Builders of small assembly machines need to feed screws, caps and similar parts in a steady, oriented row. They buy or weld their own 250 mm bowls, fit the tooling, and then look for something to shake them. We sell such units from a catalogue, and need a **vibratory bowl feeder drive**: the base unit under the bowl, without the bowl or its controller.

It runs in dry workshops at 5 to 40 °C, often several to a table, so little of its shaking may reach the table. Table holes differ from one machine to the next. Feed rate is set by the buyer's controller, which varies a 50 Hz single-phase supply. Buyers change bowls, and must be able to match the drive to a new one where it stands.

This is a middle-priced product: it has to last, but it competes on price. We have a general machine shop, sheet-metal and welding bays and an assembly floor, with regular suppliers of castings, forgings, pressings, mouldings, extrusions, heat treatment, coatings and electrical parts.

| Need | Target or limit |
|---|---|
| Yearly volume | 600 |
| Bowl with tooling | 2.3 to 4 kg |
| Bowl and parts together | up to 6 kg |
| Feed direction | clockwise from above |
| Upward acceleration at the bowl | at least 1.5 g with 6 kg on the drive |
| Bowl mounting | M12 centre bolt at 50 N m; four M8 on a 166 mm circle; rim bore 193 mm, 5 mm deep |
| Supply | 0 to 220 V, 50 Hz, at most 2 A |
| Table to bowl face | at most 215 mm |
| Width | body 260 mm; with tie-downs 380 mm |
| Mass | at most 25 kg |
| Table fixing | M8 bolts, positions vary |
| Duty | 16 h a day for 5 years |
| Matching to a new bowl | without unbolting the drive from the table |
| Electrical safety | metal body earthed, IEC 60204-1 |

The designer's answer:

## What makes parts climb

The bowl must twist and rise together, so that parts are thrown forward and up. They leave the track when it drops away at over 1 g; the brief asks for 1.5 g with 6 kg on the plate. Sixteen hours a day for five years is billions of strokes, so I want no sliding bearing and low spring stress.

## Choosing the shaker

| Choice | Option | Result |
|---|---|---|
| Source | Unbalance motor | Its speed hardly follows the voltage, and its bearings wear. Rejected |
| | **Electromagnet** | Stroke follows the voltage; nothing rubs |
| Rate | 50 pulls a second | The same acceleration needs four times the stroke. Even with leaves thinned to suit, bending stress is about 2.5 times as high. Rejected |
| | **100 pulls a second** | ±0.2° is enough |
| Spring | One 2.6 mm leaf at each corner | Same stiffness, but 132 MPa in bending against 97, and no fine tuning. Rejected |
| | **Packs of thinner leaves** | Tuned by swapping leaves |
| Base | Cast aluminium | About 5 kg; the bowl gets only 1.3 g. Rejected |
| | **Cast iron** | About 13 kg; the bowl gets 1.75 g |

## Leaning leaves as the only guide

Four packs stand on a 77 mm radius and lean 14° from upright. They guide the plate on a screw path with a lead of 2π × 77 × tan 14° = 121 mm a turn. At ±0.2° the plate lifts ±0.067 mm, and it rises as it turns clockwise.

At 100 Hz that is 0.067 mm × (628/s)² = 26 m/s² between plate and base. About 15.6 kg of base and fixed parts shakes against 2.4 kg of moving parts and 6 kg of load, so the bowl gets 15.6/24 of it, 1.75 g.

Each pack has two 1.9 mm leaves and one of 1.52 mm, 23 mm wide and 58 mm free. A leaf end moves 77 × 0.0035 / cos 14° = 0.278 mm, so bending gives 3 × 206,000 × 1.9 × 0.278 / 58² = 97 MPa. Twisting adds to this; I estimate 155 MPa in all, to be tested.

Spacers 0.91 mm thick keep the leaves from rubbing. An M8 screw at 35 N m clamps each end with about 24 kN, through a block that spreads the force over most of the end.

## Pull needed, pull available

I estimate 14.2 kN m/rad for the four packs, which puts a 3.1 kg bowl at 108 Hz, 8% above the drive. Resonance then multiplies the static twist by 1/(1 − (100/108)²) = 7. The stroke needs a torque swing of 14,200 × 0.0035 / 7 = 7 N m.

A stock EI-84 magnet, 45 mm thick, has 2,520 mm² of pole. At about 1 T that pulls some 950 N. Through 19.2 mm of lift per radian this is 18 N m at the peak, and a swing of 9. So about 195 V is enough, and the rest covers low mains.

The air gap is 0.6 mm. The poles would meet only at 1.8°.

## Setting a 0.6 mm gap from above

Base, packs and magnet add up to more error than the gap allows, so the armature is adjustable. It lies on a shim on the poles. Four M6 jack screws in the plate are run down on it, two M6 pull screws lock it, and the shim is drawn out. A 1.9 mm space between armature and plate gives the adjustment.

## The pieces

| Piece | Material | Process | What that asks of the shape |
|---|---|---|---|
| Base | cast iron | sand cast, turned, milled, drilled, painted | 1.5° draft or more, 2.5 mm stock on rim, underside and magnet pad |
| Top plate | aluminium 6061-T6 | milled from plate | leaning notches cut in a later setup |
| Centre insert | brass C360 | turned | plain threaded sleeve |
| Leaf spring, tuning leaf | spring steel | laser cut from hardened strip, tumbled, blackened | flat, one outline for both gauges |
| Spacer | aluminium 7075-T6 | stamped, tumbled | 19,200 a year pay for a die |
| Clamp block | mild steel S235 | laser cut, tumbled, zinc plated | flat, one hole |
| Rear and front cover | steel DC01 | laser cut, joggled, rolled, powder coated | one outline; only the rear has a lead hole |
| Foot strap | mild steel S235 | laser cut, countersunk, blackened | flat |

The base is 227 mm across. A hollow underneath, 144 mm wide, keeps the iron at the rim, where it best resists twisting. Four lugs carry the lower spring seats and the cover screws.

The plate is light because it moves. Only four ears reach out to the bowl's 193 mm rim. Brass takes the M12 bolt, since bowls are changed often and aluminium threads would wear.

## Standing on any table

Four bought rubber isolators, 25 × 15 mm, sit on a 204 mm circle under open corner recesses, so their nuts are reached from outside. A strap under each one swivels, and its slot takes an M8 bolt 22 to 55 mm from the isolator's axis.

## Leads that survive shaking

Two live leads leave a latching plug on the coil. An earth lead has its own screw in the casting. All three pass through a rubber sleeve under a steel saddle, then a grommet in the rear cover. The earth lead has the highest bow, so it goes taut last.

Without a lead the plate, and with it the bowl that people touch while the coil is live, would be earthed only through its leaves, whose joints the buyer undoes to retune. So a flexible earth lead of its own, as thick as the live ones, joins it to the base, with an M4 screw at each end. The two tags lie one above the other, and the lead runs between them in a half circle of 36 mm radius beside the coil. The plate moves its end by only 68 × 0.0035 = 0.24 mm each way.

## Assembly and retuning

1. Fit feet, magnet with armature on its shim, and leads.
2. Stand the plate on edge at the base's rim and screw its earth lead to it. Then hold it centred and level in a fixture, and fit the four stacked packs.
3. Set the gap, tune with a dummy bowl, run in and retighten.
4. Fit the covers from the side.

A one-piece cover could not pass the plate's 202 mm ears. The halves lift 3 mm to clear the base's deck and slide out; the opening under the plate is 3.5 mm. Packs are then changed one at a time while the other three hold the plate. All four must end up alike.

## Check against the brief

| Target | Verdict |
|---|---|
| 600 a year | Not shown: it takes a casting pattern, small press tools, and some jigs and fixtures, and the hours for 12 a week have to be worked out |
| Bowls of 2.3 to 4 kg | To be tested; the pack as supplied suits 3.1 kg, and the ends of the range need other leaves, which must be added to the parts list, as must more flat washers for packs of two or four, and more spacers and 35 mm screws for packs of four |
| 6 kg in all, 1.5 g | 1.75 g by calculation, to be tested |
| Clockwise feed | Met: it rises turning clockwise |
| Bowl mounting | M12, four M8 on 166 mm and the 193 mm step, 5 mm high, are drawn; the step's clearance has to be set. At 50 N m the M12 bolt pulls about 21 kN, under 30 MPa in the plate's thread against 160 at yield: met. It may enter at most 24 mm, to stay clear of the armature |
| 220 V, 2 A | Estimated 1.1 A, to be tested |
| Height 215 mm | Met, 194 mm |
| Width 260 / 380 mm | Met, 229 mm over the isolators, and 339 mm with straps pointing outward |
| 25 kg | Met, about 18 kg |
| M8 table bolts | Met only for holes 22 to 55 mm from an isolator's axis and clear of the base's edge; others need another strap, to be drawn once buyers give their patterns |
| 16 h a day, 5 years | To be tested; first the 155 MPa must be checked against the fatigue limit of leaves fretting in their clamps |
| 5 to 40 °C | To be tested: the coil's 14 W under the cover at 40 °C |
| Retuning on the table | Met once the other leaves and the parts that go with them are supplied; the bowl comes off to reach the gap screws and give room at the upper spring screws |
| Earthing | To be tested: the base has its earth lead, and the plate a flexible one of its own to the base, which stays on while the buyer changes leaves. The covers are earthed through their screws' serrated washers. The life of the plate's lead under shaking has to be tested, as has the earthing of every drive |
| Little shaking in the table | To be tested |
| Middle price | Not costed |

One weak spot stays open: there is no stroke stop or sensor, so the controller's top voltage must be set for each bowl. Full voltage would give 0.26° and an estimated 200 MPa in the leaves with the 3.1 kg bowl, but, before damping, 0.6° and nearly 500 MPa with one tuned 3% above the drive. A stroke stop must be added, or a voltage limit agreed with the buyer. The cover is open at the top, so the drive suits dry places only.

design.py (build123d, millimetres) builds the pieces and their assembly, and ends with product, the parts list, where each made piece names the folder of its shop programs. Its other words: bodies: what moves as one, the first standing still; joins: how the copies of a body hold; joints: a tree, each at 0 in the pose drawn; springs: their two ends; cables: drawn only; order: each copy with the way it comes from, and how far; show: about six seconds of the product at work; carries: the load of its use; yearly: how many are made in a year; spec: the ratings, loads, sizes and flows of such a product; drives: what moves each axis; tools: tool points with their payload. Part 1 of 2:

FILE: design.py
"""Electromagnetic drive base of a vibratory bowl feeder: 220 V, 50 Hz, full wave, feeding clockwise."""
import functools
from math import acos, atan2, cos, degrees, hypot, pi, radians, sin, sqrt, tan

from build123d import *


# Heights count from the base's underside. Features that come four times are given for the front one.
# Sheet is in stock gauges, and spot faces have the sizes of stock cutters.
QUARTERS = (0, 90, 180, 270)
CLEARANCE = {4: 4.5, 5: 5.5, 6: 6.6, 8: 9}
PITCH = {4: 0.7, 5: 0.8, 6: 1, 8: 1.25, 12: 1.75, 16: 1.5}
TAP_DRILL = {4: 3.3, 5: 4.2, 6: 5, 8: 6.8, 12: 10.2, 16: 14.5}
LEAD_IN = 0.5

# Base
BASE_D, BASE_H, BASE_EDGE = 227, 70, 1
CAST_STOCK, CAST_DRAFT, CAST_FILLET = 2.5, 1.5, 3
DECK_Z = BASE_H + CAST_STOCK  # the cast top inside the cover
RECESS_X, RECESS_Y, RECESS_R, LEDGE_H = 45.5, 60, 20, 11.5
FOOT_CIRCLE_D, FOOT_ANGLE, FOOT_SPOT_D, FOOT_SPOT_Z = 204, 227.5, 19.05, 11
HOLLOW_D, HOLLOW_H, HOLLOW_FILLET, HOLLOW_DRAFT = 144, 43, 8, 3  # keeps the iron at the rim, where it adds inertia
WELL_D, PAD_Z, PAD_PLAY = 116, 57, 0.15  # the magnet's well, and the milled pocket that locates and clocks its foot
LUG_X, LUG_Y, LUG_TOP, LUG_R = (-30, 30), (-97, -63), 95, 4  # carries a lower spring seat and a cover screw
LUG_SLOPE, LUG_EDGE = 22, 3  # how far its front falls back from foot to top; the cover's lead-in
SPIGOT_D = 187.4  # pilots the cover
SHOULDER_PLAY, SEAT_CUT_W = 0.1, 44  # a shoulder under the pack keeps it square while its screw is tightened
LOWER_THREAD, COVER_THREAD, DECK_THREAD = 18, 9, 9  # tapped depths
DECK_SPOT_D, DECK_SPOT_Z = 15.875, 72  # a bare seat for the earth tag
BOSS_W, BOSS_Z, BOSS_DRAFT, BOSS_FILLET = 13, 79, 5, 2  # carries the cable clip, in line with the grommet

# Top plate
TOP_Z, PLATE_T, PLATE_D, PLATE_FLAT, PLATE_EDGE = 174, 24.5, 190, 63.5, 0.5
LEAN, SEAT_X = 14, 15.5  # the springs' lean from upright, and where their seat meets the bowl face
NOTCH_R, NOTCH_Y = 12, -65.5
EAR_ANGLE, EAR_W, EAR_D, EAR_FILLET = 300, 29, 202, 3.5
REGISTER_D, REGISTER_H, EAR_EDGE = 193, 5, 1
BOWL_CIRCLE_D, BOWL_ANGLE = 166, 41.4
PULL_Y, JACK_X = 25.5, 9.5
PULL_BORE_D, JACK_BORE_D = 10.5, 5.2
PULL_BORE_H, JACK_BORE_H = 11.5, 10
UPPER_THREAD, BOWL_THREAD = 16.5, 16  # tapped depths
INSERT_OUTER, INSERT_INNER, INSERT_SUNK, INSERT_MOUTH = 16, 12, 0.5, 0.3
# The insert is screwed down until its nose stands on a ledge, so the bowl bolt's pull goes straight through both threads into the plate
INSERT_L, INSERT_NOSE_D, INSERT_NOSE_L, INSERT_THREAD, INSERT_LEDGE_D = 22, 14, 3.5, 20, 12.5

# Spring packs: two leaves and a thinner tuning leaf each, 58 free. With their elastic seats the four give 14.2 kN m a radian,
# and bear 155 MPa at the working stroke. With a 3.1 kg bowl of 250 they resonate at 108 Hz, 8% above the drive.
# Each bowl is tuned with its tooling on, to 3 to 8% above the drive, with all four packs alike:
#   leaves + tuning leaves    2+0    1+2    0+4    2+1    1+3    3+0    2+2
#   kN m a radian            11.0   12.0   13.2   14.2   15.5   16.5   17.8
# The steps are 3 to 5% of the frequency, and cover bowls of 2.3 to 4 kg. Loose parts slide on the bowl, and lower it by about 2%.
SPRING_R, LEAF_W, LEAF_T, TUNING_T = 77, 23, 1.9, 1.52
GAUGES = (LEAF_T, LEAF_T, TUNING_T)  # from the seat outward
LEAVES = len(GAUGES)
UPPER_DROP, CLAMP_L, LEAF_CORNER, CLAMP_HOLE_D = 16, 18, 1, 8.4
LEAF_PITCH = 76  # from screw to screw
SPACER_T, BLOCK_T = 0.91, 4.76
LAYERS = [n * SPACER_T + sum(GAUGES[:n]) for n in range(LEAVES + 1)]  # how far each spacer lies from the seat
PACK_T = LAYERS[-1] + SPACER_T
# A pack of two or four takes a second flat washer on each screw, which keeps the tip out of the thread's run-out
SPRING_SCREW_L = 30  # 35 for a pack of four
STROKE = 0.2  # degrees each way; the plate rises and falls 0.07 with it
LEAD = -2 * pi * SPRING_R * tan(radians(LEAN))

# Magnet: a stock EI-84 feeder magnet with its armature. Each stack is welded across its sheets and to its plate, impregnated,
# and ground on the poles. 650 turns on 220 V give 1.25 T in the core, 1 T in the gap, 950 N at the peak, 1.1 A and 14 W
CORE_L, CORE_H, LEG_W, YOKE_H, STACK_T = 84, 56, 28, 14, 45
WELD_LEG, BEAD_W = 2, 2  # the welds to the plate, and the seams across the sheets
AIR_GAP = 0.6  # set on a shim by the jack screws, which leave 1.9 between the back plate and the top plate
MOUNT_L, MOUNT_W, MOUNT_T, MOUNT_R = 90, 76, 8, 12  # the core's foot
MOUNT_SCREW_X, MOUNT_SCREW_Y, MOUNT_SCREW_L = 30, 33, 20
BACK_T, PULL_SCREW_L, JACK_SCREW_L = 12, 25, 12  # the armature's back plate and its screws
CORE_Z = PAD_Z + MOUNT_T
ARMATURE_Z = CORE_Z + CORE_H + AIR_GAP
BACK_Z = ARMATURE_Z + YOKE_H + BACK_T
BOBBIN_H, BOBBIN_WALL, BOBBIN_PLAY, BOBBIN_FLANGE, BOBBIN_RIM = 41, 1, 0.2, 1.5, 12
WINDING_T, JACKET_T = 10.5, 1
PLUG_W, PLUG_L, PLUG_H, PLUG_KEY, SOCKET_H, SOCKET_WALL, PIN_D, PIN_PITCH = 6, 9, 13, 1.5, 8, 1.2, 1.2, 3.96
BARB, BARB_W, BARB_H, BARB_Z = 0.5, 3, 2, 4  # latches the plug against shaking out
LATCH_T, LATCH_ROOT_Z, LATCH_SLOT = 0.8, 11.5, 0.8  # the springy arm that carries the barb, and the slot round it
PLUG_X = STACK_T / 2 + BOBBIN_PLAY + BOBBIN_WALL + BOBBIN_RIM + SOCKET_WALL + PLUG_W / 2

# Cover: two halves, each joggled under the other at one end
COVER_D, COVER_H, COVER_T = 190, 76, 1.21
COVER_SCREW_ANGLE, COVER_SCREW_H, COVER_SCREW_L = 276, 15, 8
SEAM_ANGLE, SEAM_LAP = 324, 3.75  # a seam's screws, and the degrees by which the outer end passes them
SEAM_TAIL = 6  # the degrees by which the inner end passes them
SEAM_SCREW_EDGE, SEAM_GAP, SEAM_SCREW_L = 11, 0.05, 6
JOGGLE_LEAD, JOGGLE_BEND, JOGGLE_R, JOGGLE_LAND = 9.5, 14, 1.2, 1.5  # it starts that many degrees before the screws
CLINCH_SHANK_D, CLINCH_D = 6.4, 8.7
LEAD_ANGLE, LEAD_H = SEAM_ANGLE + 90, 16
GROMMET_HOLE_D, GROMMET_D, GROMMET_BORE, GROMMET_LIP = 11, 15, 5.5, 1.8

# Feet
ISOLATOR_D, ISOLATOR_H, STUD_L = 25, 15, 30
DISC_D, DISC_T, DISC_BOSS_D, DISC_BOSS_H = 22, 2, 10, 8  # the steel ends inside the rubber
STRAP_L, STRAP_W, STRAP_T, SLOT_L, SLOT_W, SLOT_END = 80, 25, 4.76, 42, 9, 8
STRAP_SCREW_L, STRAP_HEAD_D = 12, 2.24 * 6  # countersunk for an ISO 10642 M6 head
STRAP_ANGLES = (235, 185, 60, 80)  # each strap swivels to meet its bolt in the table
FEET_H = STRAP_T + ISOLATOR_H

# Leads
WIRE_D, LEAD_OUT = 2.4, 40
CLIP_AT, CLIP_HEADING, EARTH_AT, DECK_SCREW_L = (48.5, 52), 72, (52, -44), 8
PLATE_EARTH_AT = (-52, 44)  # the plate's own earth lead has one tag here on the deck, and one above it under the plate
CLIP_BORE, CLIP_T, CLIP_W, CLIP_PITCH = 7, 1, 10, 20  # a steel saddle, screwed down solid at both ends
SLEEVE_D, SLEEVE_BORE, SLEEVE_L = 7.4, 4.6, 14  # 8 by 5 when free; the saddle squeezes it on the three leads, which are 5.2 across
LIVE_BOW, EARTH_BOW = 14, 48  # the earth lead has the most slack, so it is the last to go taut
TAG_D, TAG_T, TAG_NECK, TAG_BARREL = 8, 0.8, 5.5, (3.6, 6)

UP = (Align.CENTER, Align.CENTER, Align.MIN)
DOWN = (Align.CENTER, Align.CENTER, Align.MAX)


def polar(r, angle, z=0):
    return Vector(r * cos(radians(angle)), r * sin(radians(angle)), z)


def seat(top, drop, quarter=0):
    """The plane of a spring seat at its screw: x outward, y up along the leaves, z out of the seat."""
    along = Vector(sin(radians(LEAN)), 0, cos(radians(LEAN)))
    front = Plane(Vector(SEAT_X, -SPRING_R, top) - along * drop, x_dir=(0, -1, 0), z_dir=(-along.Z, 0, along.X))
    return Plane(Rot(0, 0, quarter) * front.location)


def radial(r, angle, z):
    """A plane that faces outward at that radius, with y up."""
    return Plane(polar(r, angle, z), x_dir=polar(1, angle + 90), z_dir=polar(1, angle))


FEET = [polar(FOOT_CIRCLE_D / 2, FOOT_ANGLE + q) for q in QUARTERS]
BOWL_HOLES = [polar(BOWL_CIRCLE_D / 2, BOWL_ANGLE + q) for q in QUARTERS]
PULLS = [(0, y) for y in (-PULL_Y, PULL_Y)]
JACKS = [(x, y) for y in (-PULL_Y, PULL_Y) for x in (-JACK_X, JACK_X)]
MOUNT_SCREWS = [(x, y) for y in (-MOUNT_SCREW_Y, MOUNT_SCREW_Y) for x in (-MOUNT_SCREW_X, MOUNT_SCREW_X)]
CLIP_SCREWS = [Vector(CLIP_AT) + polar(CLIP_PITCH / 2, CLIP_HEADING + side) for side in (-90, 90)]
LOWER_SEATS = [seat(TOP_Z, UPPER_DROP + LEAF_PITCH, q) for q in QUARTERS]
SEAM_HEIGHTS = (SEAM_SCREW_EDGE, COVER_H - SEAM_SCREW_EDGE)
SEAMS = (SEAM_ANGLE, SEAM_ANGLE - 180)


def tapped(d, depth):
    """A blind tapped hole down from z = 0: the thread, then the drill's run-out and point."""
    core, end = TAP_DRILL[d] / 2, depth + 1.5 * PITCH[d]
    with BuildPart(mode=Mode.PRIVATE) as hole:
        with BuildSketch(Plane.XZ):
            Polygon((0, 1), (d / 2, 1), (d / 2, -depth), (core, -depth), (core, -end), (0, -end - core * tan(radians(31))), align=None)
        revolve(axis=Axis.Z)
    return hole.part


# ---------------------------------------------------------------- base

@functools.cache
def base_casting():
    """The base as it leaves the sand, with stock on the rim, the underside, the pad and the seats."""
    slope, outer = tan(radians(CAST_DRAFT)), BASE_D / 2 + CAST_STOCK
    floor = PAD_Z + CAST_STOCK
    with BuildPart(mode=Mode.PRIVATE) as recess:
        with BuildSketch(Plane.XY.offset(LEDGE_H)):
            with Locations((-RECESS_X, -RECESS_Y)):
                RectangleRounded(BASE_D / 2, BASE_D / 2, RECESS_R, align=Align.MAX)
        extrude(amount=DECK_Z, taper=-CAST_DRAFT)
        fillet(recess.edges().group_by(Axis.Z)[0], CAST_FILLET)
    with BuildPart(mode=Mode.PRIVATE) as lug:
        for z, inset, back in ((DECK_Z, 0, 0), (LUG_TOP, (LUG_TOP - DECK_Z) * slope, LUG_SLOPE)):
            with BuildSketch(Plane.XY.offset(z)):
                with Locations((LUG_X[0] + inset + back, LUG_Y[0] + inset)):
                    RectangleRounded(LUG_X[1] - LUG_X[0] - 2 * inset - back, LUG_Y[1] - LUG_Y[0] - 2 * inset, LUG_R - inset, align=Align.MIN)
        loft(ruled=True)
    with BuildPart(mode=Mode.PRIVATE) as casting:
        with BuildSketch(Plane.XZ) as half:
            Polygon((0, HOLLOW_H), (HOLLOW_D / 2 - HOLLOW_H * tan(radians(HOLLOW_DRAFT)), HOLLOW_H), (HOLLOW_D / 2, -CAST_STOCK),
                    (outer + DECK_Z * slope, -CAST_STOCK), (outer, DECK_Z), (WELL_D / 2, DECK_Z),
                    (WELL_D / 2 - (DECK_Z - floor) * slope, floor), (0, floor), align=None)
            fillet([v for v in half.vertices() if v.X > 1 and abs(v.Y - HOLLOW_H) < 0.01], HOLLOW_FILLET)
            fillet([v for v in half.vertices() if v.X > 1 and abs(v.Y - floor) < 0.01], CAST_FILLET)
        revolve(axis=Axis.Z)
        with PolarLocations(0, 4):
            add(lug.part)
        deck = casting.faces().filter_by(Plane.XY).filter_by_position(Axis.Z, DECK_Z - 0.1, DECK_Z + 0.1)[0]
        fillet([e for w in deck.inner_wires() if len(w.edges()) > 1 for e in w.edges()], CAST_FILLET)
        fillet(casting.edges().group_by(Axis.Z)[-1], CAST_FILLET / 2)
        with PolarLocations(0, 4):
            add(recess.part, mode=Mode.SUBTRACT)
        # stock for the spot faces
        for z, d, places in ((LEDGE_H, FOOT_SPOT_D, FEET), (DECK_Z, DECK_SPOT_D - 2, [EARTH_AT, PLATE_EARTH_AT])):
            with Locations((0, 0, z)), Locations(*places):
                Cone(d / 2 - 0.5, d / 2 - 1, CAST_STOCK / 2, align=UP)
        # the cable clip's boss
        with BuildSketch(Plane.XY.offset(DECK_Z)), Locations(CLIP_AT):
            SlotCenterToCenter(CLIP_PITCH, BOSS_W, rotation=CLIP_HEADING - 90)
        extrude(amount=BOSS_Z + CAST_STOCK - DECK_Z, taper=BOSS_DRAFT)
        fillet(casting.edges(Select.LAST).group_by(Axis.Z)[0], BOSS_FILLET)
    return casting.part


def magnet_pocket():
    with BuildSketch(mode=Mode.PRIVATE) as pocket:
        RectangleRounded(MOUNT_W + 2 * PAD_PLAY, MOUNT_L + 2 * PAD_PLAY, MOUNT_R + PAD_PLAY)
    return pocket.sketch


def make_base():
    r, spigot, top = BASE_D / 2, SPIGOT_D / 2, LUG_TOP + 1
    with BuildPart() as base:
        add(base_casting())
        # turned: underside, outside, rim and the spigot for the cover
        with BuildSketch(Plane.XZ):
            Polygon((0, 0), (r - BASE_EDGE, 0), (r, BASE_EDGE), (r, BASE_H - BASE_EDGE), (r - BASE_EDGE, BASE_H), (spigot, BASE_H),
                    (spigot, LUG_TOP - LUG_EDGE), (spigot - LUG_EDGE - 1, top), (0, top), align=None)
        revolve(axis=Axis.Z, mode=Mode.INTERSECT)
        # the magnet's pocket
        with BuildSketch(Plane.XY.offset(PAD_Z)):
            add(magnet_pocket())
        extrude(amount=2 * CAST_STOCK, mode=Mode.SUBTRACT)
        with Locations((0, 0, PAD_Z)), Locations(*MOUNT_SCREWS):
            Hole(3, PAD_Z - HOLLOW_H)
        # isolator studs
        with Locations((0, 0, FOOT_SPOT_Z)), Locations(*FEET):
            Cylinder(FOOT_SPOT_D / 2, CAST_FILLET, align=UP, mode=Mode.SUBTRACT)
            Hole(CLEARANCE[8] / 2, FOOT_SPOT_Z)
        # lower spring seats
        with Locations(*LOWER_SEATS):
            with Locations((0, -CLAMP_L / 2 - SHOULDER_PLAY)):
                Box(SEAT_CUT_W, 2 * CLAMP_L, 2 * CLAMP_L, align=(Align.CENTER, Align.MIN, Align.MIN), mode=Mode.SUBTRACT)
            add(tapped(8, LOWER_THREAD), mode=Mode.SUBTRACT)
        with Locations(*[radial(spigot, COVER_SCREW_ANGLE + q, BASE_H + COVER_SCREW_H) for q in QUARTERS]):
            add(tapped(5, COVER_THREAD), mode=Mode.SUBTRACT)
        # seats for the cable clip and the two earth tags
        with BuildSketch(Plane.XY.offset(BOSS_Z)), Locations(CLIP_AT):
            SlotCenterToCenter(CLIP_PITCH, DECK_SPOT_D, rotation=CLIP_HEADING - 90)
        extrude(amount=2 * CAST_STOCK, mode=Mode.SUBTRACT)
        with Locations((0, 0, BOSS_Z)), Locations(*CLIP_SCREWS):
            add(tapped(4, DECK_THREAD), mode=Mode.SUBTRACT)
        with Locations((*EARTH_AT, DECK_SPOT_Z), (*PLATE_EARTH_AT, DECK_SPOT_Z)):
            Cylinder(DECK_SPOT_D / 2, CAST_FILLET, align=UP, mode=Mode.SUBTRACT)
            add(tapped(4, DECK_THREAD), mode=Mode.SUBTRACT)
    return base.part


# ---------------------------------------------------------------- top plate

def notch_outline(depth):
    """The U of a notch at that depth under the bowl face; its walls lean like the springs."""
    r = NOTCH_R - depth * tan(radians(LEAN))
    with BuildSketch(mode=Mode.PRIVATE) as notch:
        with Locations((SEAT_X - NOTCH_R, NOTCH_Y)):
            Circle(r)
            Rectangle(2 * r, PLATE_D / 4, align=(Align.CENTER, Align.MAX))
    return notch.sketch


@functools.cache
def plate_outline(corner=EAR_FILLET):
    """The pinwheel before its notches: a disc with four ears and four flats."""
    with BuildSketch(mode=Mode.PRIVATE) as ears:
        with PolarLocations(0, 4, EAR_ANGLE):
            Rectangle(EAR_D, EAR_W, align=(Align.MIN, Align.CENTER))
        Circle(EAR_D / 2, mode=Mode.INTERSECT)
    with BuildSketch(mode=Mode.PRIVATE) as outline:
        Circle(PLATE_D / 2)
        add(ears.sketch)
        if corner:
            fillet([v for v in outline.vertices() if abs(hypot(v.X, v.Y) - PLATE_D / 2) < 0.01 and abs(v.Y) > 1], corner)
        with PolarLocations(0, 4), Locations((SEAT_X - NOTCH_R, -PLATE_FLAT)):
            Rectangle(PLATE_D / 2, PLATE_D / 4, align=Align.MAX, mode=Mode.SUBTRACT)
    return outline.sketch


def make_top_plate():
    """z = 0 is the bowl face."""
    with BuildPart(mode=Mode.PRIVATE) as notch:
        with BuildSketch():
            add(notch_outline(0))
        extrude(amount=-PLATE_T, taper=LEAN)
    with BuildPart() as plate:
        with BuildSketch():
            add(plate_outline())
        extrude(amount=-PLATE_T)
        with PolarLocations(0, 4):
            add(notch.part, mode=Mode.SUBTRACT)
        # the steps on the ears centre the bowl's rim
        r, ear = REGISTER_D / 2, EAR_D / 2
        with BuildSketch(Plane.XZ):
            Polygon((r, 0), (r, -REGISTER_H), (ear - EAR_EDGE, -REGISTER_H), (ear + 1, -REGISTER_H - EAR_EDGE - 1), (ear + 1, 0), align=None)
        revolve(axis=Axis.Z, mode=Mode.SUBTRACT)
        for side in (-1, 0):
            chamfer(plate.faces().filter_by(Plane.XY).sort_by(Axis.Z)[side].outer_wire().edges(), PLATE_EDGE)
        # bowl face: M12 insert in the centre, 4 x M8 on a circle of 166
        Hole(INSERT_LEDGE_D / 2, PLATE_T)
        Hole(TAP_DRILL[INSERT_OUTER] / 2, INSERT_SUNK + INSERT_L)
        CounterSinkHole(INSERT_OUTER / 2, INSERT_OUTER / 2 + LEAD_IN, INSERT_THREAD, 90)
        with Locations(*BOWL_HOLES):
            Hole(TAP_DRILL[8] / 2, PLATE_T)
            CounterSinkHole(4, 4 + 2 * LEAD_IN, BOWL_THREAD, 90)
        # two pull screws and four jack screws set the air gap; the jack screws go in from below, and only their key passes above
        with Locations(*PULLS):
            Hole(CLEARANCE[6] / 2, PLATE_T)
            CounterSinkHole(PULL_BORE_D / 2, PULL_BORE_D / 2 + LEAD_IN, PULL_BORE_H, 90)
        with Locations(*JACKS):
            CounterSinkHole(JACK_BORE_D / 2, JACK_BORE_D / 2 + LEAD_IN / 2, JACK_BORE_H, 90)
            with Locations((0, 0, -JACK_BORE_H)):
                Cylinder(3, PLATE_T - JACK_BORE_H, align=DOWN, mode=Mode.SUBTRACT)
        with Locations(*[seat(0, UPPER_DROP, q) for q in QUARTERS]):
            add(tapped(8, UPPER_THREAD), mode=Mode.SUBTRACT)
        # the plate's earth screw, from below
        with Locations(Pos(*PLATE_EARTH_AT, -PLATE_T) * Rot(180, 0, 0)):
            add(tapped(4, DECK_THREAD), mode=Mode.SUBTRACT)
    return plate.part


def make_centre_insert():
    """M12 inside, M16 x 1.5 outside; z = 0 is its nose."""
    bore, outer, nose, top = INSERT_INNER / 2, INSERT_OUTER / 2, INSERT_NOSE_D / 2, INSERT_L
    with BuildPart() as insert:
        with BuildSketch(Plane.XZ):
            Polygon((bore + INSERT_MOUTH, 0), (nose, 0), (nose, INSERT_NOSE_L - (outer - nose)), (outer, INSERT_NOSE_L), (outer, top - LEAD_IN),
                    (outer - LEAD_IN, top), (bore + INSERT_MOUTH, top), (bore, top - INSERT_MOUTH), (bore, INSERT_MOUTH), align=None)
        revolve(axis=Axis.Z)
    return insert.part


# ---------------------------------------------------------------- spring packs

def leaf_piece(thickness):
    with BuildPart() as leaf:
        with BuildSketch():
            RectangleRounded(LEAF_W, LEAF_PITCH + CLAMP_L, LEAF_CORNER)
            with GridLocations(0, LEAF_PITCH, 1, 2):
                Circle(CLAMP_HOLE_D / 2, mode=Mode.SUBTRACT)
        extrude(amount=thickness)
    return leaf.part


def make_leaf_spring():
    return leaf_piece(LEAF_T)


def make_tuning_leaf():
    return leaf_piece(TUNING_T)


def clamp_piece(thickness):
    with BuildPart() as piece:
        with BuildSketch():
            RectangleRounded(LEAF_W, CLAMP_L, LEAF_CORNER)
            Circle(CLAMP_HOLE_D / 2, mode=Mode.SUBTRACT)
        extrude(amount=thickness)
    return piece.part


def make_spacer():
    return clamp_piece(SPACER_T)


def make_clamp_block():
    return clamp_piece(BLOCK_T)


# ---------------------------------------------------------------- magnet

def welded_stack(height, seams):
    """A stack's outline on z = 0, with the welds to its plate and the seams at those heights."""
    with BuildPart(mode=Mode.PRIVATE) as stack:
        with BuildSketch(Plane.YZ):
            Rectangle(CORE_L, height, align=(Align.CENTER, Align.MIN))
            Trapezoid(CORE_L + 2 * WELD_LEG, WELD_LEG, 45, align=(Align.CENTER, Align.MIN))
            with Locations(*[(side * CORE_L / 2, z) for side in (-1, 1) for z in seams]):
                Ellipse(BEAD_W / 4, BEAD_W / 2)
        extrude(amount=STACK_T / 2, both=True)
    return stack.part


def make_magnet_core():
    """The E on its foot; z = 0 is the foot's top."""
    with BuildPart() as core:
        with BuildSketch():
            RectangleRounded(MOUNT_W, MOUNT_L, MOUNT_R)
        extrude(amount=-MOUNT_T)
        chamfer(core.edges().group_by(Axis.Z)[0], LEAD_IN)
        with Locations(*MOUNT_SCREWS):
            Hole(CLEARANCE[6] / 2)
        add(welded_stack(CORE_H, [CORE_H / 2, CORE_H - YOKE_H / 2]))
        with Locations((0, 0, YOKE_H)), GridLocations(0, LEG_W + YOKE_H, 1, 2):
            Box(STACK_T, YOKE_H, CORE_H, align=UP, mode=Mode.SUBTRACT)
    return core.part


def make_armature():
    """The I on its back plate, pole face up; z = 0 is where they meet."""
    with BuildPart() as armature:
        Box(STACK_T, MOUNT_L, BACK_T, align=DOWN)
        with Locations(*PULLS):
            Hole(3)
        add(welded_stack(YOKE_H, [YOKE_H * 2 / 3]))
    return armature.part


def make_bobbin():
    tube = BOBBIN_PLAY + BOBBIN_WALL
    with BuildPart() as bobbin:
        with BuildSketch(Plane.XY, Plane.XY.offset(BOBBIN_H - BOBBIN_FLANGE)):
            RectangleRounded(STACK_T + 2 * (tube + BOBBIN_RIM), LEG_W + 2 * (tube + BOBBIN_RIM), 4)
        extrude(amount=BOBBIN_FLANGE)
        with BuildSketch():
            RectangleRounded(STACK_T + 2 * tube, LEG_W + 2 * tube, tube)
        extrude(amount=BOBBIN_H)
        Box(STACK_T + 2 * BOBBIN_PLAY, LEG_W + 2 * BOBBIN_PLAY, BOBBIN_H, align=UP, mode=Mode.SUBTRACT)
        # keyed socket with the winding's two pins
        with Locations((PLUG_X, 0)):
            Box(PLUG_W + 2 * SOCKET_WALL, PLUG_L + 2 * (PLUG_KEY + SOCKET_WALL), BOBBIN_FLANGE + SOCKET_H, align=UP)
        with BuildSketch(Plane.XY.offset(BOBBIN_FLANGE)):
            with Locations((PLUG_X, 0)):
                Rectangle(PLUG_W + 0.1, PLUG_L + 0.1)
                with Locations((0, PLUG_L / 2)):
                    Rectangle(PLUG_KEY + 0.1, 2 * PLUG_KEY + 0.1)
                with GridLocations(0, PIN_PITCH, 1, 2):
                    Circle(PIN_D / 2, mode=Mode.SUBTRACT)
        extrude(amount=SOCKET_H, mode=Mode.SUBTRACT)
        with Locations((PLUG_X + PLUG_W / 2, 0, BOBBIN_FLANGE + BARB_Z)):
            Box(SOCKET_WALL, BARB_W + 0.4, BARB_H + 0.4, align=(Align.MIN, Align.CENTER, Align.CENTER), mode=Mode.SUBTRACT)
    return bobbin.part


def coil_layer(under, thickness):
    """What lies between the bobbin's flanges, on top of a layer that is under thick."""
    inner = BOBBIN_PLAY + BOBBIN_WALL + under
    with BuildPart() as layer:
        with BuildSketch(Plane.XY.offset(BOBBIN_FLANGE)):
            for grown, mode in ((inner + thickness, Mode.ADD), (inner, Mode.SUBTRACT)):
                RectangleRounded(STACK_T + 2 * grown, LEG_W + 2 * grown, grown, mode=mode)
        extrude(amount=BOBBIN_H - 2 * BOBBIN_FLANGE)
    return layer.part


def make_winding():
    return coil_layer(0, WINDING_T)


def make_coil_jacket():
    return coil_layer(WINDING_T, JACKET_T)


def make_coil_plug():
    with BuildPart() as plug:
        Box(PLUG_W, PLUG_L, PLUG_H, align=UP)
        with Locations((0, PLUG_L / 2)):
            Box(PLUG_KEY, 2 * PLUG_KEY, PLUG_H, align=UP)
        # the latch arm; it is pressed in through the socket's window to free the plug
        side = (Align.MAX, Align.CENTER, Align.MAX)
        with Locations((PLUG_W / 2, 0, LATCH_ROOT_Z)):
            Box(LATCH_T + LATCH_SLOT, BARB_W + 2 * LATCH_SLOT, LATCH_ROOT_Z, align=side, mode=Mode.SUBTRACT)
            Box(LATCH_T, BARB_W, LATCH_ROOT_Z - BARB_Z + BARB_H / 2, align=side)
        with BuildSketch(Plane.XZ):
            with Locations((PLUG_W / 2, BARB_Z)):
                Polygon((0, -BARB_H / 2), (BARB, BARB_H / 2 - BARB / 2), (0, BARB_H / 2), align=None)
        extrude(amount=BARB_W / 2, both=True)
        with GridLocations(0, PIN_PITCH, 1, 2):
            Cylinder(PIN_D / 2, SOCKET_H, align=UP, mode=Mode.SUBTRACT)
    return plug.part


# ---------------------------------------------------------------- cover

COVER_R = (COVER_D - COVER_T) / 2
TAIL_R = COVER_R - COVER_T - SEAM_GAP
COVER_START = SEAM_ANGLE - SEAM_LAP
COVER_HOLES = [COVER_SCREW_ANGLE + q for q in QUARTERS[1:3]]


def cover_runs():
    """A half's middle line, anticlockwise from its outer end: (radius, angle) for a curve, (0, length) for a flat.
    Its inner end is joggled under the other half, and goes on round the same centre."""
    bend, first = JOGGLE_R + COVER_T / 2, radians(JOGGLE_BEND)
    reach = (COVER_R - bend) * cos(first) + JOGGLE_LAND * sin(first) + 2 * bend
    second = acos(reach / hypot(TAIL_R + bend, JOGGLE_LAND)) - atan2(JOGGLE_LAND, TAIL_R + bend)
    ramp = (COVER_R - bend) * sin(first) - JOGGLE_LAND * cos(first) - (TAIL_R + bend) * sin(second) - JOGGLE_LAND * cos(second)
    tail = JOGGLE_LEAD + SEAM_TAIL - degrees(first - second)
    return [(COVER_R, SEAM_LAP + 180 - JOGGLE_LEAD), (0, JOGGLE_LAND), (bend, JOGGLE_BEND), (0, ramp),
            (bend, -degrees(second)), (0, JOGGLE_LAND), (TAIL_R, tail)]


def cover_half(lead_hole):
    with BuildPart() as cover:
        with BuildSketch():
            with BuildLine():
                ends = []
                for side in (COVER_T / 2, -COVER_T / 2):
                    at, way = polar(COVER_R + side, COVER_START), polar(1, COVER_START + 90)
                    start = at
                    for radius, size in cover_runs():
                        run = JernArc(at, way, radius + side * size / abs(size), size) if radius else Line(at, at + way * size)
                        at, way = run @ 1, run % 1
                    ends.append((start, at))
                for outer, inner in zip(*ends):
                    Line(outer, inner)
            make_face()
        extrude(amount=COVER_H)
        with Locations(*[radial(COVER_R, angle, COVER_SCREW_H) for angle in COVER_HOLES]):
            Cylinder(CLEARANCE[5] / 2, 2 * COVER_T, mode=Mode.SUBTRACT)
        if lead_hole:
            with Locations(radial(COVER_R, LEAD_ANGLE, LEAD_H)):
                Cylinder(GROMMET_HOLE_D / 2, 2 * COVER_T, mode=Mode.SUBTRACT)
        with Locations(*[radial(COVER_R, angle, z) for angle in SEAMS for z in SEAM_HEIGHTS]):
            Cylinder(CLINCH_SHANK_D / 2, 4 * COVER_T, mode=Mode.SUBTRACT)
    return cover.part


def make_rear_cover():
    return cover_half(lead_hole=True)


def make_front_cover():
    return cover_half(lead_hole=False)


def make_grommet():
    """z = 0 is the middle of the sheet; the groove follows the cover's curve."""
    with BuildPart(mode=Mode.PRIVATE) as wall:
        with BuildSketch(Plane.XZ):
            with Locations((0, -COVER_R)):
                Circle(COVER_D / 2)
                Circle(COVER_D / 2 - COVER_T, mode=Mode.SUBTRACT)
        extrude(amount=GROMMET_D, both=True)
        Cylinder(GROMMET_HOLE_D / 2, GROMMET_D, mode=Mode.SUBTRACT)
    with BuildPart() as grommet:
        Cylinder(GROMMET_D / 2, COVER_T + 2 * GROMMET_LIP)
        fillet(grommet.edges().filter_by(GeomType.CIRCLE), GROMMET_LIP * 2 / 3)
        Hole(GROMMET_BORE / 2)
        add(wall.part, mode=Mode.SUBTRACT)
    return grommet.part


# ---------------------------------------------------------------- feet

def make_foot_strap():
    """The origin is under the isolator; the slot takes an M8 bolt into the table."""
    with BuildPart() as strap:
        with BuildSketch():
            with Locations(((STRAP_L - STRAP_W) / 2, 0)):
                SlotOverall(STRAP_L, STRAP_W)
            with Locations((STRAP_L - STRAP_W / 2 - SLOT_END - SLOT_L / 2, 0)):
                SlotOverall(SLOT_L, SLOT_W, mode=Mode.SUBTRACT)
        extrude(amount=STRAP_T)
        with Locations(Rot(180, 0, 0)):
            CounterSinkHole(CLEARANCE[6] / 2, STRAP_HEAD_D / 2, STRAP_T, 90)
    return strap.part


def make_isolator_stud():
    with BuildPart() as stud:
        with Locations((0, 0, ISOLATOR_H)):
            Cylinder(DISC_D / 2, DISC_T, align=DOWN)
            Cylinder(4, STUD_L, align=UP)
        chamfer(stud.edges().group_by(Axis.Z)[-1], 0.8)
    return stud.part


def make_isolator_nut():
    with BuildPart() as disc:
        Cylinder(DISC_D / 2, DISC_T, align=UP)
        Cylinder(DISC_BOSS_D / 2, DISC_BOSS_H + 1, align=UP)
        Cylinder(3, DISC_BOSS_H, align=UP, mode=Mode.SUBTRACT)
    return disc.part


def make_isolator_rubber():
    with BuildPart() as rubber:
        Cylinder(ISOLATOR_D / 2, ISOLATOR_H, align=UP)
        with Locations((0, 0, 0), (0, 0, ISOLATOR_H - DISC_T)):
            Cylinder(DISC_D / 2, DISC_T, align=UP, mode=Mode.SUBTRACT)
        Cylinder(DISC_BOSS_D / 2, DISC_BOSS_H + 1, align=UP, mode=Mode.SUBTRACT)
    return rubber.part


# ---------------------------------------------------------------- standard parts

CAP_HEAD = {6: (10, 5), 8: (13, 6)}  # head diameter, key
BUTTON_HEAD = {4: (7.6, 2.2, 2.5), 5: (9.5, 2.75, 3)}  # head diameter, height, key
# Washers: bore, outside, thickness. Lock washers are drawn pressed flat and without their teeth
WASHER_8, SPRING_WASHER_8, LOCK_WASHER_8, LOCK_WASHER_6 = (8.4, 16, 1.6), (8.1, 14.8, 2), (8.1, 12.7, 2), (6.1, 9.9, 1.6)
SERRATED_5, SERRATED_4 = (5.3, 10, 0.6), (4.3, 8, 0.5)


def shank(d, length):
    with BuildPart(mode=Mode.PRIVATE) as rod:
        Cylinder(d / 2, length, align=DOWN)
        chamfer(rod.edges().group_by(Axis.Z)[0], min(0.12 * d, 0.6))
    return rod.part


def hex_socket(key, top, depth):
    with BuildPart(mode=Mode.PRIVATE) as socket:
        with BuildSketch(Plane.XY.offset(top)):
            RegularPolygon(key / 2, 6, major_radius=False)
        extrude(amount=-depth)
    return socket.part


def cap_screw(d, length):
    head, key = CAP_HEAD[d]
    with BuildPart() as screw:
        Cylinder(head / 2, d, align=UP)
        chamfer(screw.edges().group_by(Axis.Z)[-1], d / 12)
        add(shank(d, length))
        add(hex_socket(key, d, 0.55 * d), mode=Mode.SUBTRACT)
    return screw.part


def button_screw(d, length):
    head, height, key = BUTTON_HEAD[d]
    with BuildPart() as screw:
        with BuildSketch(Plane.XZ):
            with BuildLine():
                Polyline((0.4 * d, height), (0, height), (0, 0), (head / 2, 0), (head / 2, 0.15 * height))
                RadiusArc((0.4 * d, height), (head / 2, 0.15 * height), 0.6 * head)
            make_face()
        revolve(axis=Axis.Z)
        add(shank(d, length))
        add(hex_socket(key, height, 0.6 * height), mode=Mode.SUBTRACT)
    return screw.part


def make_strap_screw():
    with BuildPart() as screw:
        Cone(3, STRAP_HEAD_D / 2, STRAP_HEAD_D / 2 - 3, align=DOWN)
        add(shank(6, STRAP_SCREW_L))
        add(hex_socket(4, 0, 2.6), mode=Mode.SUBTRACT)
    return screw.part


def make_jack_screw():
    with BuildPart() as screw:
        add(shank(6, JACK_SCREW_L))
        add(hex_socket(3, 0, 3.5), mode=Mode.SUBTRACT)
    return screw.part


def washer(bore, outside, thickness, split=0):
    with BuildPart() as ring:
        Cylinder(outside / 2, thickness, align=UP)
        Hole(bore / 2)
        if split:
            Box(outside, split, thickness, align=(Align.MIN, Align.CENTER, Align.MIN), mode=Mode.SUBTRACT)
    return ring.part


def make_foot_nut():
    flats, height = 13, 6.8
    with BuildPart() as nut:
        Cylinder(flats / 2 + 1.1, height, align=UP)
        chamfer(nut.edges().filter_by(GeomType.CIRCLE), 1)
        with BuildSketch():
            RegularPolygon(flats / 2, 6, major_radius=False)
        extrude(amount=height, mode=Mode.INTERSECT)
        Hole(4)
    return nut.part


def make_clinch_nut():
    with BuildPart() as nut:
        Cylinder(CLINCH_D / 2, 2, align=UP)
        Cylinder(CLINCH_SHANK_D / 2, 0.9, align=DOWN)
        Hole(2.5)
    return nut.part


def make_cable_clip():
    """A saddle on z = 0; the leads run along y under its arch."""
    with BuildPart() as clip:
        with BuildSketch():
            SlotCenterToCenter(CLIP_PITCH, CLIP_W)
            with GridLocations(CLIP_PITCH, 0, 2, 1):
                Circle(CLEARANCE[4] / 2, mode=Mode.SUBTRACT)
        extrude(amount=CLIP_T)
        for r, mode in ((CLIP_BORE / 2 + CLIP_T, Mode.ADD), (CLIP_BORE / 2, Mode.SUBTRACT)):
            with BuildSketch(Plane.XZ), Locations((0, CLIP_BORE / 2)):
                Circle(r, arc_size=180, align=None)
                Rectangle(2 * r, CLIP_BORE / 2, align=(Align.CENTER, Align.MAX))
            extrude(amount=CLIP_W / 2, both=True, mode=mode)
    return clip.part


def make_lead_sleeve():
    with BuildPart() as sleeve:
        Cylinder(SLEEVE_D / 2, SLEEVE_L)
        Hole(SLEEVE_BORE / 2)
    return sleeve.part


TAG_BARREL_Z = TAG_BARREL[0] / 2 + TAG_T / 2 + 0.2


def make_earth_tag():
    """A ring terminal: the screw at the origin, the barrel toward +x."""
    barrel, length = TAG_BARREL
    with BuildPart() as tag:
        with BuildSketch():
            Circle(TAG_D / 2)
            Rectangle(TAG_NECK + 2, barrel, align=(Align.MIN, Align.CENTER))
        extrude(amount=TAG_T)
        with BuildSketch(Plane.YZ.offset(TAG_NECK)):
            with Locations((0, TAG_BARREL_Z)):
                Circle(barrel / 2)
                Circle(WIRE_D / 2, mode=Mode.SUBTRACT)
        extrude(amount=length)
        Hole(CLEARANCE[4] / 2)
    return tag.part

# ---------------------------------------------------------------- places

BASE = Pos(0, 0, FEET_H)
PLATE = BASE * Pos(0, 0, TOP_Z)
COVER = BASE * Pos(0, 0, BASE_H)
CORE = BASE * Pos(0, 0, CORE_Z)
COIL = CORE * Pos(0, 0, YOKE_H)
ARMATURE = BASE * Pos(0, 0, ARMATURE_Z + YOKE_H) * Rot(180, 0, 0)
LOWER = [BASE * s.location for s in LOWER_SEATS]
UPPER = [BASE * seat(TOP_Z, UPPER_DROP, q).location for q in QUARTERS]
ENDS = LOWER + UPPER
LEAF_PLACES = [[end * Pos(0, LEAF_PITCH / 2, layer + SPACER_T) for layer in LAYERS[:LEAVES]] for end in LOWER]
STUDS = [BASE * Pos(at) * Pos(0, 0, FOOT_SPOT_Z) for at in FEET]
ISOLATORS = [Pos(at) * Pos(0, 0, STRAP_T) for at in FEET]
CLIP = BASE * Pos(*CLIP_AT, BOSS_Z) * Rot(0, 0, CLIP_HEADING - 90)
SLEEVE = CLIP * Pos(0, 0, CLIP_BORE / 2) * Rot(-90, 0, 0)
EARTH = BASE * Pos(EARTH_AT) * Pos(0, 0, DECK_SPOT_Z) * Rot(0, 0, 90)
# the supply's earth, then the lower and upper ends of the plate's own lead
EARTHS = [EARTH, BASE * Pos(*PLATE_EARTH_AT, DECK_SPOT_Z) * Rot(0, 0, -90),
          PLATE * Pos(*PLATE_EARTH_AT, -PLATE_T) * Rot(0, 0, -90) * Rot(180, 0, 0)]
PLUG = COIL * Pos(PLUG_X, 0, BOBBIN_FLANGE)
GROMMET = COVER * radial(COVER_R, LEAD_ANGLE, LEAD_H).location
CLINCH_R = sqrt((TAIL_R - COVER_T / 2) ** 2 - (CLINCH_D / 2) ** 2)
CLINCHES = [COVER * radial(CLINCH_R, angle, z).location * Rot(180, 0, 0) for angle in SEAMS for z in SEAM_HEIGHTS]
# the faces that the screws or their washers lie on
CLAMP_SEATS = [end * Pos(0, 0, PACK_T + BLOCK_T) for end in ENDS]
CLIP_SEATS = [BASE * Pos(at) * Pos(0, 0, BOSS_Z + CLIP_T) for at in CLIP_SCREWS]
MOUNT_SEATS = [CORE * Pos(at) for at in MOUNT_SCREWS]
PULL_SEATS = [PLATE * Pos(*at, -PULL_BORE_H) for at in PULLS]
COVER_SEATS = [COVER * radial(COVER_D / 2, COVER_SCREW_ANGLE + q, COVER_SCREW_H).location for q in QUARTERS]
SEAM_SEATS = [COVER * radial(COVER_D / 2, angle, z).location for angle in SEAMS for z in SEAM_HEIGHTS]

if __name__ == "__main__":
    leaf, tuning_leaf, spacer, block = make_leaf_spring(), make_tuning_leaf(), make_spacer(), make_clamp_block()
    spring_screw, spring_washer = cap_screw(8, SPRING_SCREW_L), washer(*LOCK_WASHER_8, split=1)
    mount_screw, pull_screw = cap_screw(6, MOUNT_SCREW_L), cap_screw(6, PULL_SCREW_L)
    cover_screw, seam_screw, deck_screw = button_screw(5, COVER_SCREW_L), button_screw(5, SEAM_SCREW_L), button_screw(4, DECK_SCREW_L)
    lock_6, serrated_5, serrated_4 = washer(*LOCK_WASHER_6, split=1), washer(*SERRATED_5), washer(*SERRATED_4)
    jack_screw, clinch_nut, earth_tag = make_jack_screw(), make_clinch_nut(), make_earth_tag()
    strap, strap_screw, foot_nut = make_foot_strap(), make_strap_screw(), make_foot_nut()
    rubber, stud, disc = make_isolator_rubber(), make_isolator_stud(), make_isolator_nut()
    flat_washer, foot_lock = washer(*WASHER_8), washer(*SPRING_WASHER_8, split=1)
    assembly = Compound(children=[
        BASE * make_base(),  # Base-1
        *[Pos(at) * Rot(0, 0, angle) * strap for at, angle in zip(FEET, STRAP_ANGLES)],  # Foot strap
        *[Pos(at) * Rot(180, 0, 0) * strap_screw for at in FEET],  # Strap screw
        *[place * rubber for place in ISOLATORS],  # Isolator rubber
        *[place * stud for place in ISOLATORS],  # Isolator stud
        *[place * disc for place in ISOLATORS],  # Isolator nut
        *[place * flat_washer for place in STUDS],  # Foot washer
        *[place * Pos(0, 0, WASHER_8[2]) * foot_lock for place in STUDS],  # Foot spring washer
        *[place * Pos(0, 0, WASHER_8[2] + SPRING_WASHER_8[2]) * foot_nut for place in STUDS],  # Foot nut
        CORE * make_magnet_core(),  # Magnet core-1
        *[place * lock_6 for place in MOUNT_SEATS],  # Mount washer
        *[place * Pos(0, 0, LOCK_WASHER_6[2]) * mount_screw for place in MOUNT_SEATS],  # Mount screw
        COIL * make_bobbin(),  # Bobbin-1
        COIL * make_winding(),  # Coil winding-1
        COIL * make_coil_jacket(),  # Coil jacket-1
        PLUG * make_coil_plug(),  # Coil plug-1
        CLIP * make_cable_clip(),  # Cable clip-1
        SLEEVE * make_lead_sleeve(),  # Lead sleeve-1
        *[place * serrated_4 for place in CLIP_SEATS],  # Clip washer
        *[place * Pos(0, 0, SERRATED_4[2]) * deck_screw for place in CLIP_SEATS],  # Clip screw
        *[place * earth_tag for place in EARTHS],  # Earth tag
        *[place * Pos(0, 0, TAG_T) * serrated_4 for place in EARTHS],  # Earth washer
        *[place * Pos(0, 0, TAG_T + SERRATED_4[2]) * deck_screw for place in EARTHS],  # Earth screw
        *[place * leaf for pack in LEAF_PLACES for place in pack[:-1]],  # Leaf spring
        *[pack[-1] * tuning_leaf for pack in LEAF_PLACES],  # Tuning leaf
        *[end * Pos(0, 0, layer) * spacer for end in ENDS for layer in LAYERS],  # Spacer
        *[end * Pos(0, 0, PACK_T) * block for end in ENDS],  # Clamp block
        *[place * flat_washer for place in CLAMP_SEATS],  # Clamp washer
        *[place * Pos(0, 0, WASHER_8[2]) * spring_washer for place in CLAMP_SEATS],  # Lock washer
        *[place * Pos(0, 0, WASHER_8[2] + LOCK_WASHER_8[2]) * spring_screw for place in CLAMP_SEATS],  # Clamp screw
        COVER * make_rear_cover(),  # Rear cover-1
        COVER * Rot(0, 0, 180) * make_front_cover(),  # Front cover-1
        *[place * serrated_5 for place in COVER_SEATS],  # Cover washer
        *[place * Pos(0, 0, SERRATED_5[2]) * cover_screw for place in COVER_SEATS],  # Cover screw
        *[place * serrated_5 for place in SEAM_SEATS],  # Seam washer
        *[place * Pos(0, 0, SERRATED_5[2]) * seam_screw for place in SEAM_SEATS],  # Seam screw
        *[place * clinch_nut for place in CLINCHES],  # Clinch nut
        GROMMET * make_grommet(),  # Grommet-1
        PLATE * make_top_plate(),  # Top plate-1
        PLATE * Pos(0, 0, -INSERT_SUNK - INSERT_L) * make_centre_insert(),  # Centre insert-1
        ARMATURE * make_armature(),  # Armature-1
        *[place * pull_screw for place in PULL_SEATS],  # Pull screw
        *[BASE * Pos(*at, BACK_Z + JACK_SCREW_L) * jack_screw for at in JACKS],  # Jack screw
    ])


def copies(name, first, last):
    return [f"{name}-{k}" for k in range(first, last + 1)]


def each(name, count):
    return copies(name, 1, count)


def point(place, x=0, y=0, z=0):
    return list((place * Pos(x, y, z)).position)


def way(place, x=0, y=0, z=0):
    return list((place * Pos(x, y, z)).position - place.position)


def put(names, direction, travel):
    return {"put": [names] if isinstance(names, str) else names, "from": list(direction), "travel": travel}


def thread(d, start, end, male=False):
    return {"male": male, "d": d, "pitch": PITCH[d], "from": list(start), "to": list(end)}


def leaves_of(k):
    """The leaves of one pack, from the seat outward."""
    return [*copies("Leaf spring", k * (LEAVES - 1) + 1, (k + 1) * (LEAVES - 1)), f"Tuning leaf-{k + 1}"]


def pack_steps(k):
    """A pack is stacked flat on its two screws, which stand head down in a nest, and goes on to both its seats in one."""
    ends, tips = (k, k + 4), way(LOWER[k], z=-1)
    steps = [{"put": [f"Clamp screw-{end + 1}" for end in ends]}]
    steps += [put([f"{name}-{end + 1}" for end in ends], tips, 35) for name in ("Lock washer", "Clamp washer", "Clamp block")]
    for n in range(LEAVES, -1, -1):
        steps.append(put([f"Spacer-{end * (LEAVES + 1) + n + 1}" for end in ends], tips, 30))
        if n:
            steps.append(put(leaves_of(k)[n - 1], tips, 30))
    return [{"group": f"pack {k + 1}", "steps": steps}, put(f"@pack {k + 1}", way(LOWER[k], z=1), 25)]


def foot_steps(n):
    return [{"group": f"foot {n}", "steps": [{"put": [f"Isolator rubber-{n}", f"Isolator stud-{n}", f"Isolator nut-{n}"]},
                                             put(f"Foot strap-{n}", (0, 0, -1), 10), put(f"Strap screw-{n}", (0, 0, -1), 20)]},
            put(f"@foot {n}", (0, 0, -1), 40)]


def lead(finish, inside, angle):
    """A lead from its terminal through the clip and the grommet; angle is its place in the bundle."""
    tight, free = polar((SLEEVE_BORE - WIRE_D) / 2, angle), polar(WIRE_D / sqrt(3), angle)
    clip = [(point(SLEEVE, -tight.X, -tight.Y, z), way(SLEEVE, z=1)) for z in (-SLEEVE_L / 2, SLEEVE_L / 2)]
    grommet = [(point(GROMMET, free.X, free.Y, z), way(GROMMET, z=1)) for z in (-GROMMET_LIP, GROMMET_LIP)]
    end = (point(GROMMET, 2 * free.X, free.Y - 6, LEAD_OUT), way(GROMMET, 0, -0.3, 1))
    return {"d": WIRE_D, "finish": finish, "through": [["base", *step] for step in (*inside, *clip, *grommet, end)]}


def coil_lead(side):
    """Up out of the plug and over in a bow, clear of the coil and the springs."""
    y = side * PIN_PITCH / 2
    return lead("red rubber", [(point(PLUG, 0, y, PLUG_H), [0, 0, 1]), (point(PLUG, 2 - 2 * side, y + LIVE_BOW, PLUG_H + LIVE_BOW), [0.1, 1, 0])], 90 - 60 * side)


def earth_lead():
    """Out of its tag and over in a high bow, between the coil and the springs."""
    start = TAG_NECK + TAG_BARREL[1]
    return lead("#7fae2a rubber", [(point(EARTH, start, 0, TAG_BARREL_Z), way(EARTH, x=1)), (point(EARTH, start + 32, -2, EARTH_BOW), way(EARTH, x=1))], -90)


def plate_earth_lead():
    """From the deck to the plate's underside in a half circle, between the coil and the springs."""
    _, low, high = EARTHS
    start, middle = TAG_NECK + TAG_BARREL[1], (TOP_Z - PLATE_T - DECK_SPOT_Z) / 2
    return {"d": WIRE_D, "finish": "#7fae2a rubber", "through": [
        ["base", point(low, start, 0, TAG_BARREL_Z), way(low, x=1)],
        ["base", point(low, start + middle - TAG_BARREL_Z, 0, middle), [0, 0, 1]],
        ["plate", point(high, start, 0, TAG_BARREL_Z), way(high, x=-1)]]}


ISOLATOR = "rubber isolator 25 x 15, NR 55 Shore A, M8 x 30 stud and M6 nut"
MAGNET = "feeder electromagnet (vibrating solenoid) EI-84 x 45 with armature, 220 V 50 Hz 240 VA 14 W, potted coil with 130 C thermal cut-out"
SPRUNG = {"material": "spring steel", "finish": "zinc steel"}
PAYLOAD_KG = 6  # the bowl and the parts in it

# Cap screws are grade 12.9. Clamp, pull, jack, mount and strap screws take thread locker.
# Pull and mount screws: 10 N m and 8.8 kN each, against 950 N of pull in all. The bowl's M12 bolt: 50 N m.
product = {
    "name": "Vibratory bowl feeder drive",
    "yearly": 600,
    "pieces": {
        "Base": {"folder": "base", "material": "cast iron", "finish": "#3c3f43 paint"},
        "Top plate": {"folder": "top_plate", "material": "aluminium 6061-T6", "finish": "aluminium",
                      "threads": [thread(INSERT_OUTER, (0, 0, 0), (0, 0, -INSERT_THREAD))]},
        "Centre insert": {"folder": "centre_insert", "material": "brass C360", "finish": "brass",
                          "threads": [thread(INSERT_OUTER, (0, 0, INSERT_L), (0, 0, INSERT_NOSE_L), True)]},
        "Leaf spring": {"folder": "leaf_spring", "material": "spring steel", "finish": "blackened steel"},
        "Tuning leaf": {"folder": "tuning_leaf", "material": "spring steel", "finish": "blackened steel"},
        "Spacer": {"folder": "spacer", "material": "aluminium 7075-T6", "finish": "aluminium"},
        "Clamp block": {"folder": "clamp_block", "material": "mild steel S235", "finish": "zinc steel"},
        "Rear cover": {"folder": "rear_cover", "material": "steel DC01", "finish": "#ebe8da paint"},
        "Front cover": {"folder": "front_cover", "material": "steel DC01", "finish": "#ebe8da paint"},
        "Foot strap": {"folder": "foot_strap", "material": "mild steel S235", "finish": "blackened steel"},
        "Magnet core": {"bought": MAGNET, "material": "electrical steel M400-50A", "finish": "blackened steel", "grams": 1580},
        "Armature": {"bought": MAGNET, "material": "electrical steel M400-50A", "finish": "blackened steel", "grams": 765,
                     "threads": [thread(6, (*at, -BACK_T), (*at, 0)) for at in PULLS]},
        "Bobbin": {"bought": MAGNET, "material": "PA6-GF30 V0", "finish": "black plastic", "grams": 24},
        "Coil winding": {"bought": MAGNET, "material": "copper", "finish": "copper", "grams": 340},
        "Coil jacket": {"bought": MAGNET, "material": "epoxy", "finish": "black plastic", "grams": 10},
        "Coil plug": {"bought": "keyed and latching 2-pole plug, 3.96 pitch, 250 V 7 A", "material": "PA6", "finish": "white plastic", "grams": 1},
        "Cable clip": {"bought": "two-screw saddle cable clamp 7 for M4", "material": "steel DC01", "finish": "zinc steel"},
        "Lead sleeve": {"bought": "rubber cable sleeve 5 x 8 x 14", "material": "rubber CR", "finish": "black rubber"},
        "Earth tag": {"bought": "crimp ring terminal M4, 0.5 to 1.5 mm2", "material": "brass C260", "finish": "brass"},
        **{f"{name} washer": {"bought": "serrated lock washer DIN 6798 A 4.3", **SPRUNG} for name in ("Earth", "Clip")},
        **{f"{name} washer": {"bought": "serrated lock washer DIN 6798 A 5.3", **SPRUNG} for name in ("Cover", "Seam")},
        "Mount washer": {"bought": "spring lock washer DIN 7980 6", **SPRUNG},
        "Earth screw": {"bought": f"ISO7380 M4x{DECK_SCREW_L}"},
        "Clip screw": {"bought": f"ISO7380 M4x{DECK_SCREW_L}"},
        "Grommet": {"bought": "rubber grommet 5.5 for an 11 hole", "material": "rubber EPDM", "finish": "black rubber", "grams": 1},
        "Isolator rubber": {"bought": ISOLATOR, "material": "rubber NR", "finish": "black rubber"},
        "Isolator stud": {"bought": ISOLATOR, "material": "mild steel S235", "finish": "zinc steel",
                          "threads": [thread(8, (0, 0, ISOLATOR_H), (0, 0, ISOLATOR_H + STUD_L), True)]},
        "Isolator nut": {"bought": ISOLATOR, "material": "mild steel S235", "finish": "zinc steel", "threads": [thread(6, (0, 0, 0), (0, 0, DISC_BOSS_H))]},
        "Strap screw": {"bought": f"ISO10642 M6x{STRAP_SCREW_L}", "finish": "blackened steel"},
        "Foot washer": {"bought": "ISO7089 M8", "finish": "zinc steel"},
        "Foot spring washer": {"bought": "spring lock washer DIN 127 B 8", **SPRUNG},
        "Foot nut": {"bought": "ISO4032 M8", "finish": "zinc steel"},
        "Mount screw": {"bought": f"ISO4762 M6x{MOUNT_SCREW_L}", "finish": "blackened steel"},
        "Pull screw": {"bought": f"ISO4762 M6x{PULL_SCREW_L}", "finish": "blackened steel"},
        "Jack screw": {"bought": f"ISO4026 M6x{JACK_SCREW_L}", "finish": "blackened steel"},
        "Clamp washer": {"bought": "ISO7089 M8", "finish": "zinc steel"},  # 300 HV
        "Lock washer": {"bought": "spring lock washer DIN 7980 8", **SPRUNG},
        "Clamp screw": {"bought": f"ISO4762 M8x{SPRING_SCREW_L}", "finish": "blackened steel"},
        "Cover screw": {"bought": f"ISO7380 M5x{COVER_SCREW_L}", "finish": "stainless steel"},
        "Seam screw": {"bought": f"ISO7380 M5x{SEAM_SCREW_L}", "finish": "stainless steel"},
        "Clinch nut": {"bought": "CLINCH M5"},
    },
    # Each leaf is clamped to both bodies and bends between them; it is listed with the plate and under springs
    "bodies": {
        "base": ["Base-1"],
        "plate": ["Top plate-1", "Centre insert-1", "Armature-1", *each("Pull screw", 2), *each("Jack screw", 4),
                  *[name for k in range(4) for name in leaves_of(k)], *copies("Spacer", 4 * (LEAVES + 1) + 1, 8 * (LEAVES + 1)),
                  *copies("Clamp block", 5, 8), *copies("Clamp washer", 5, 8), *copies("Lock washer", 5, 8), *copies("Clamp screw", 5, 8),
                  "Earth tag-3", "Earth washer-3", "Earth screw-3"],
    },
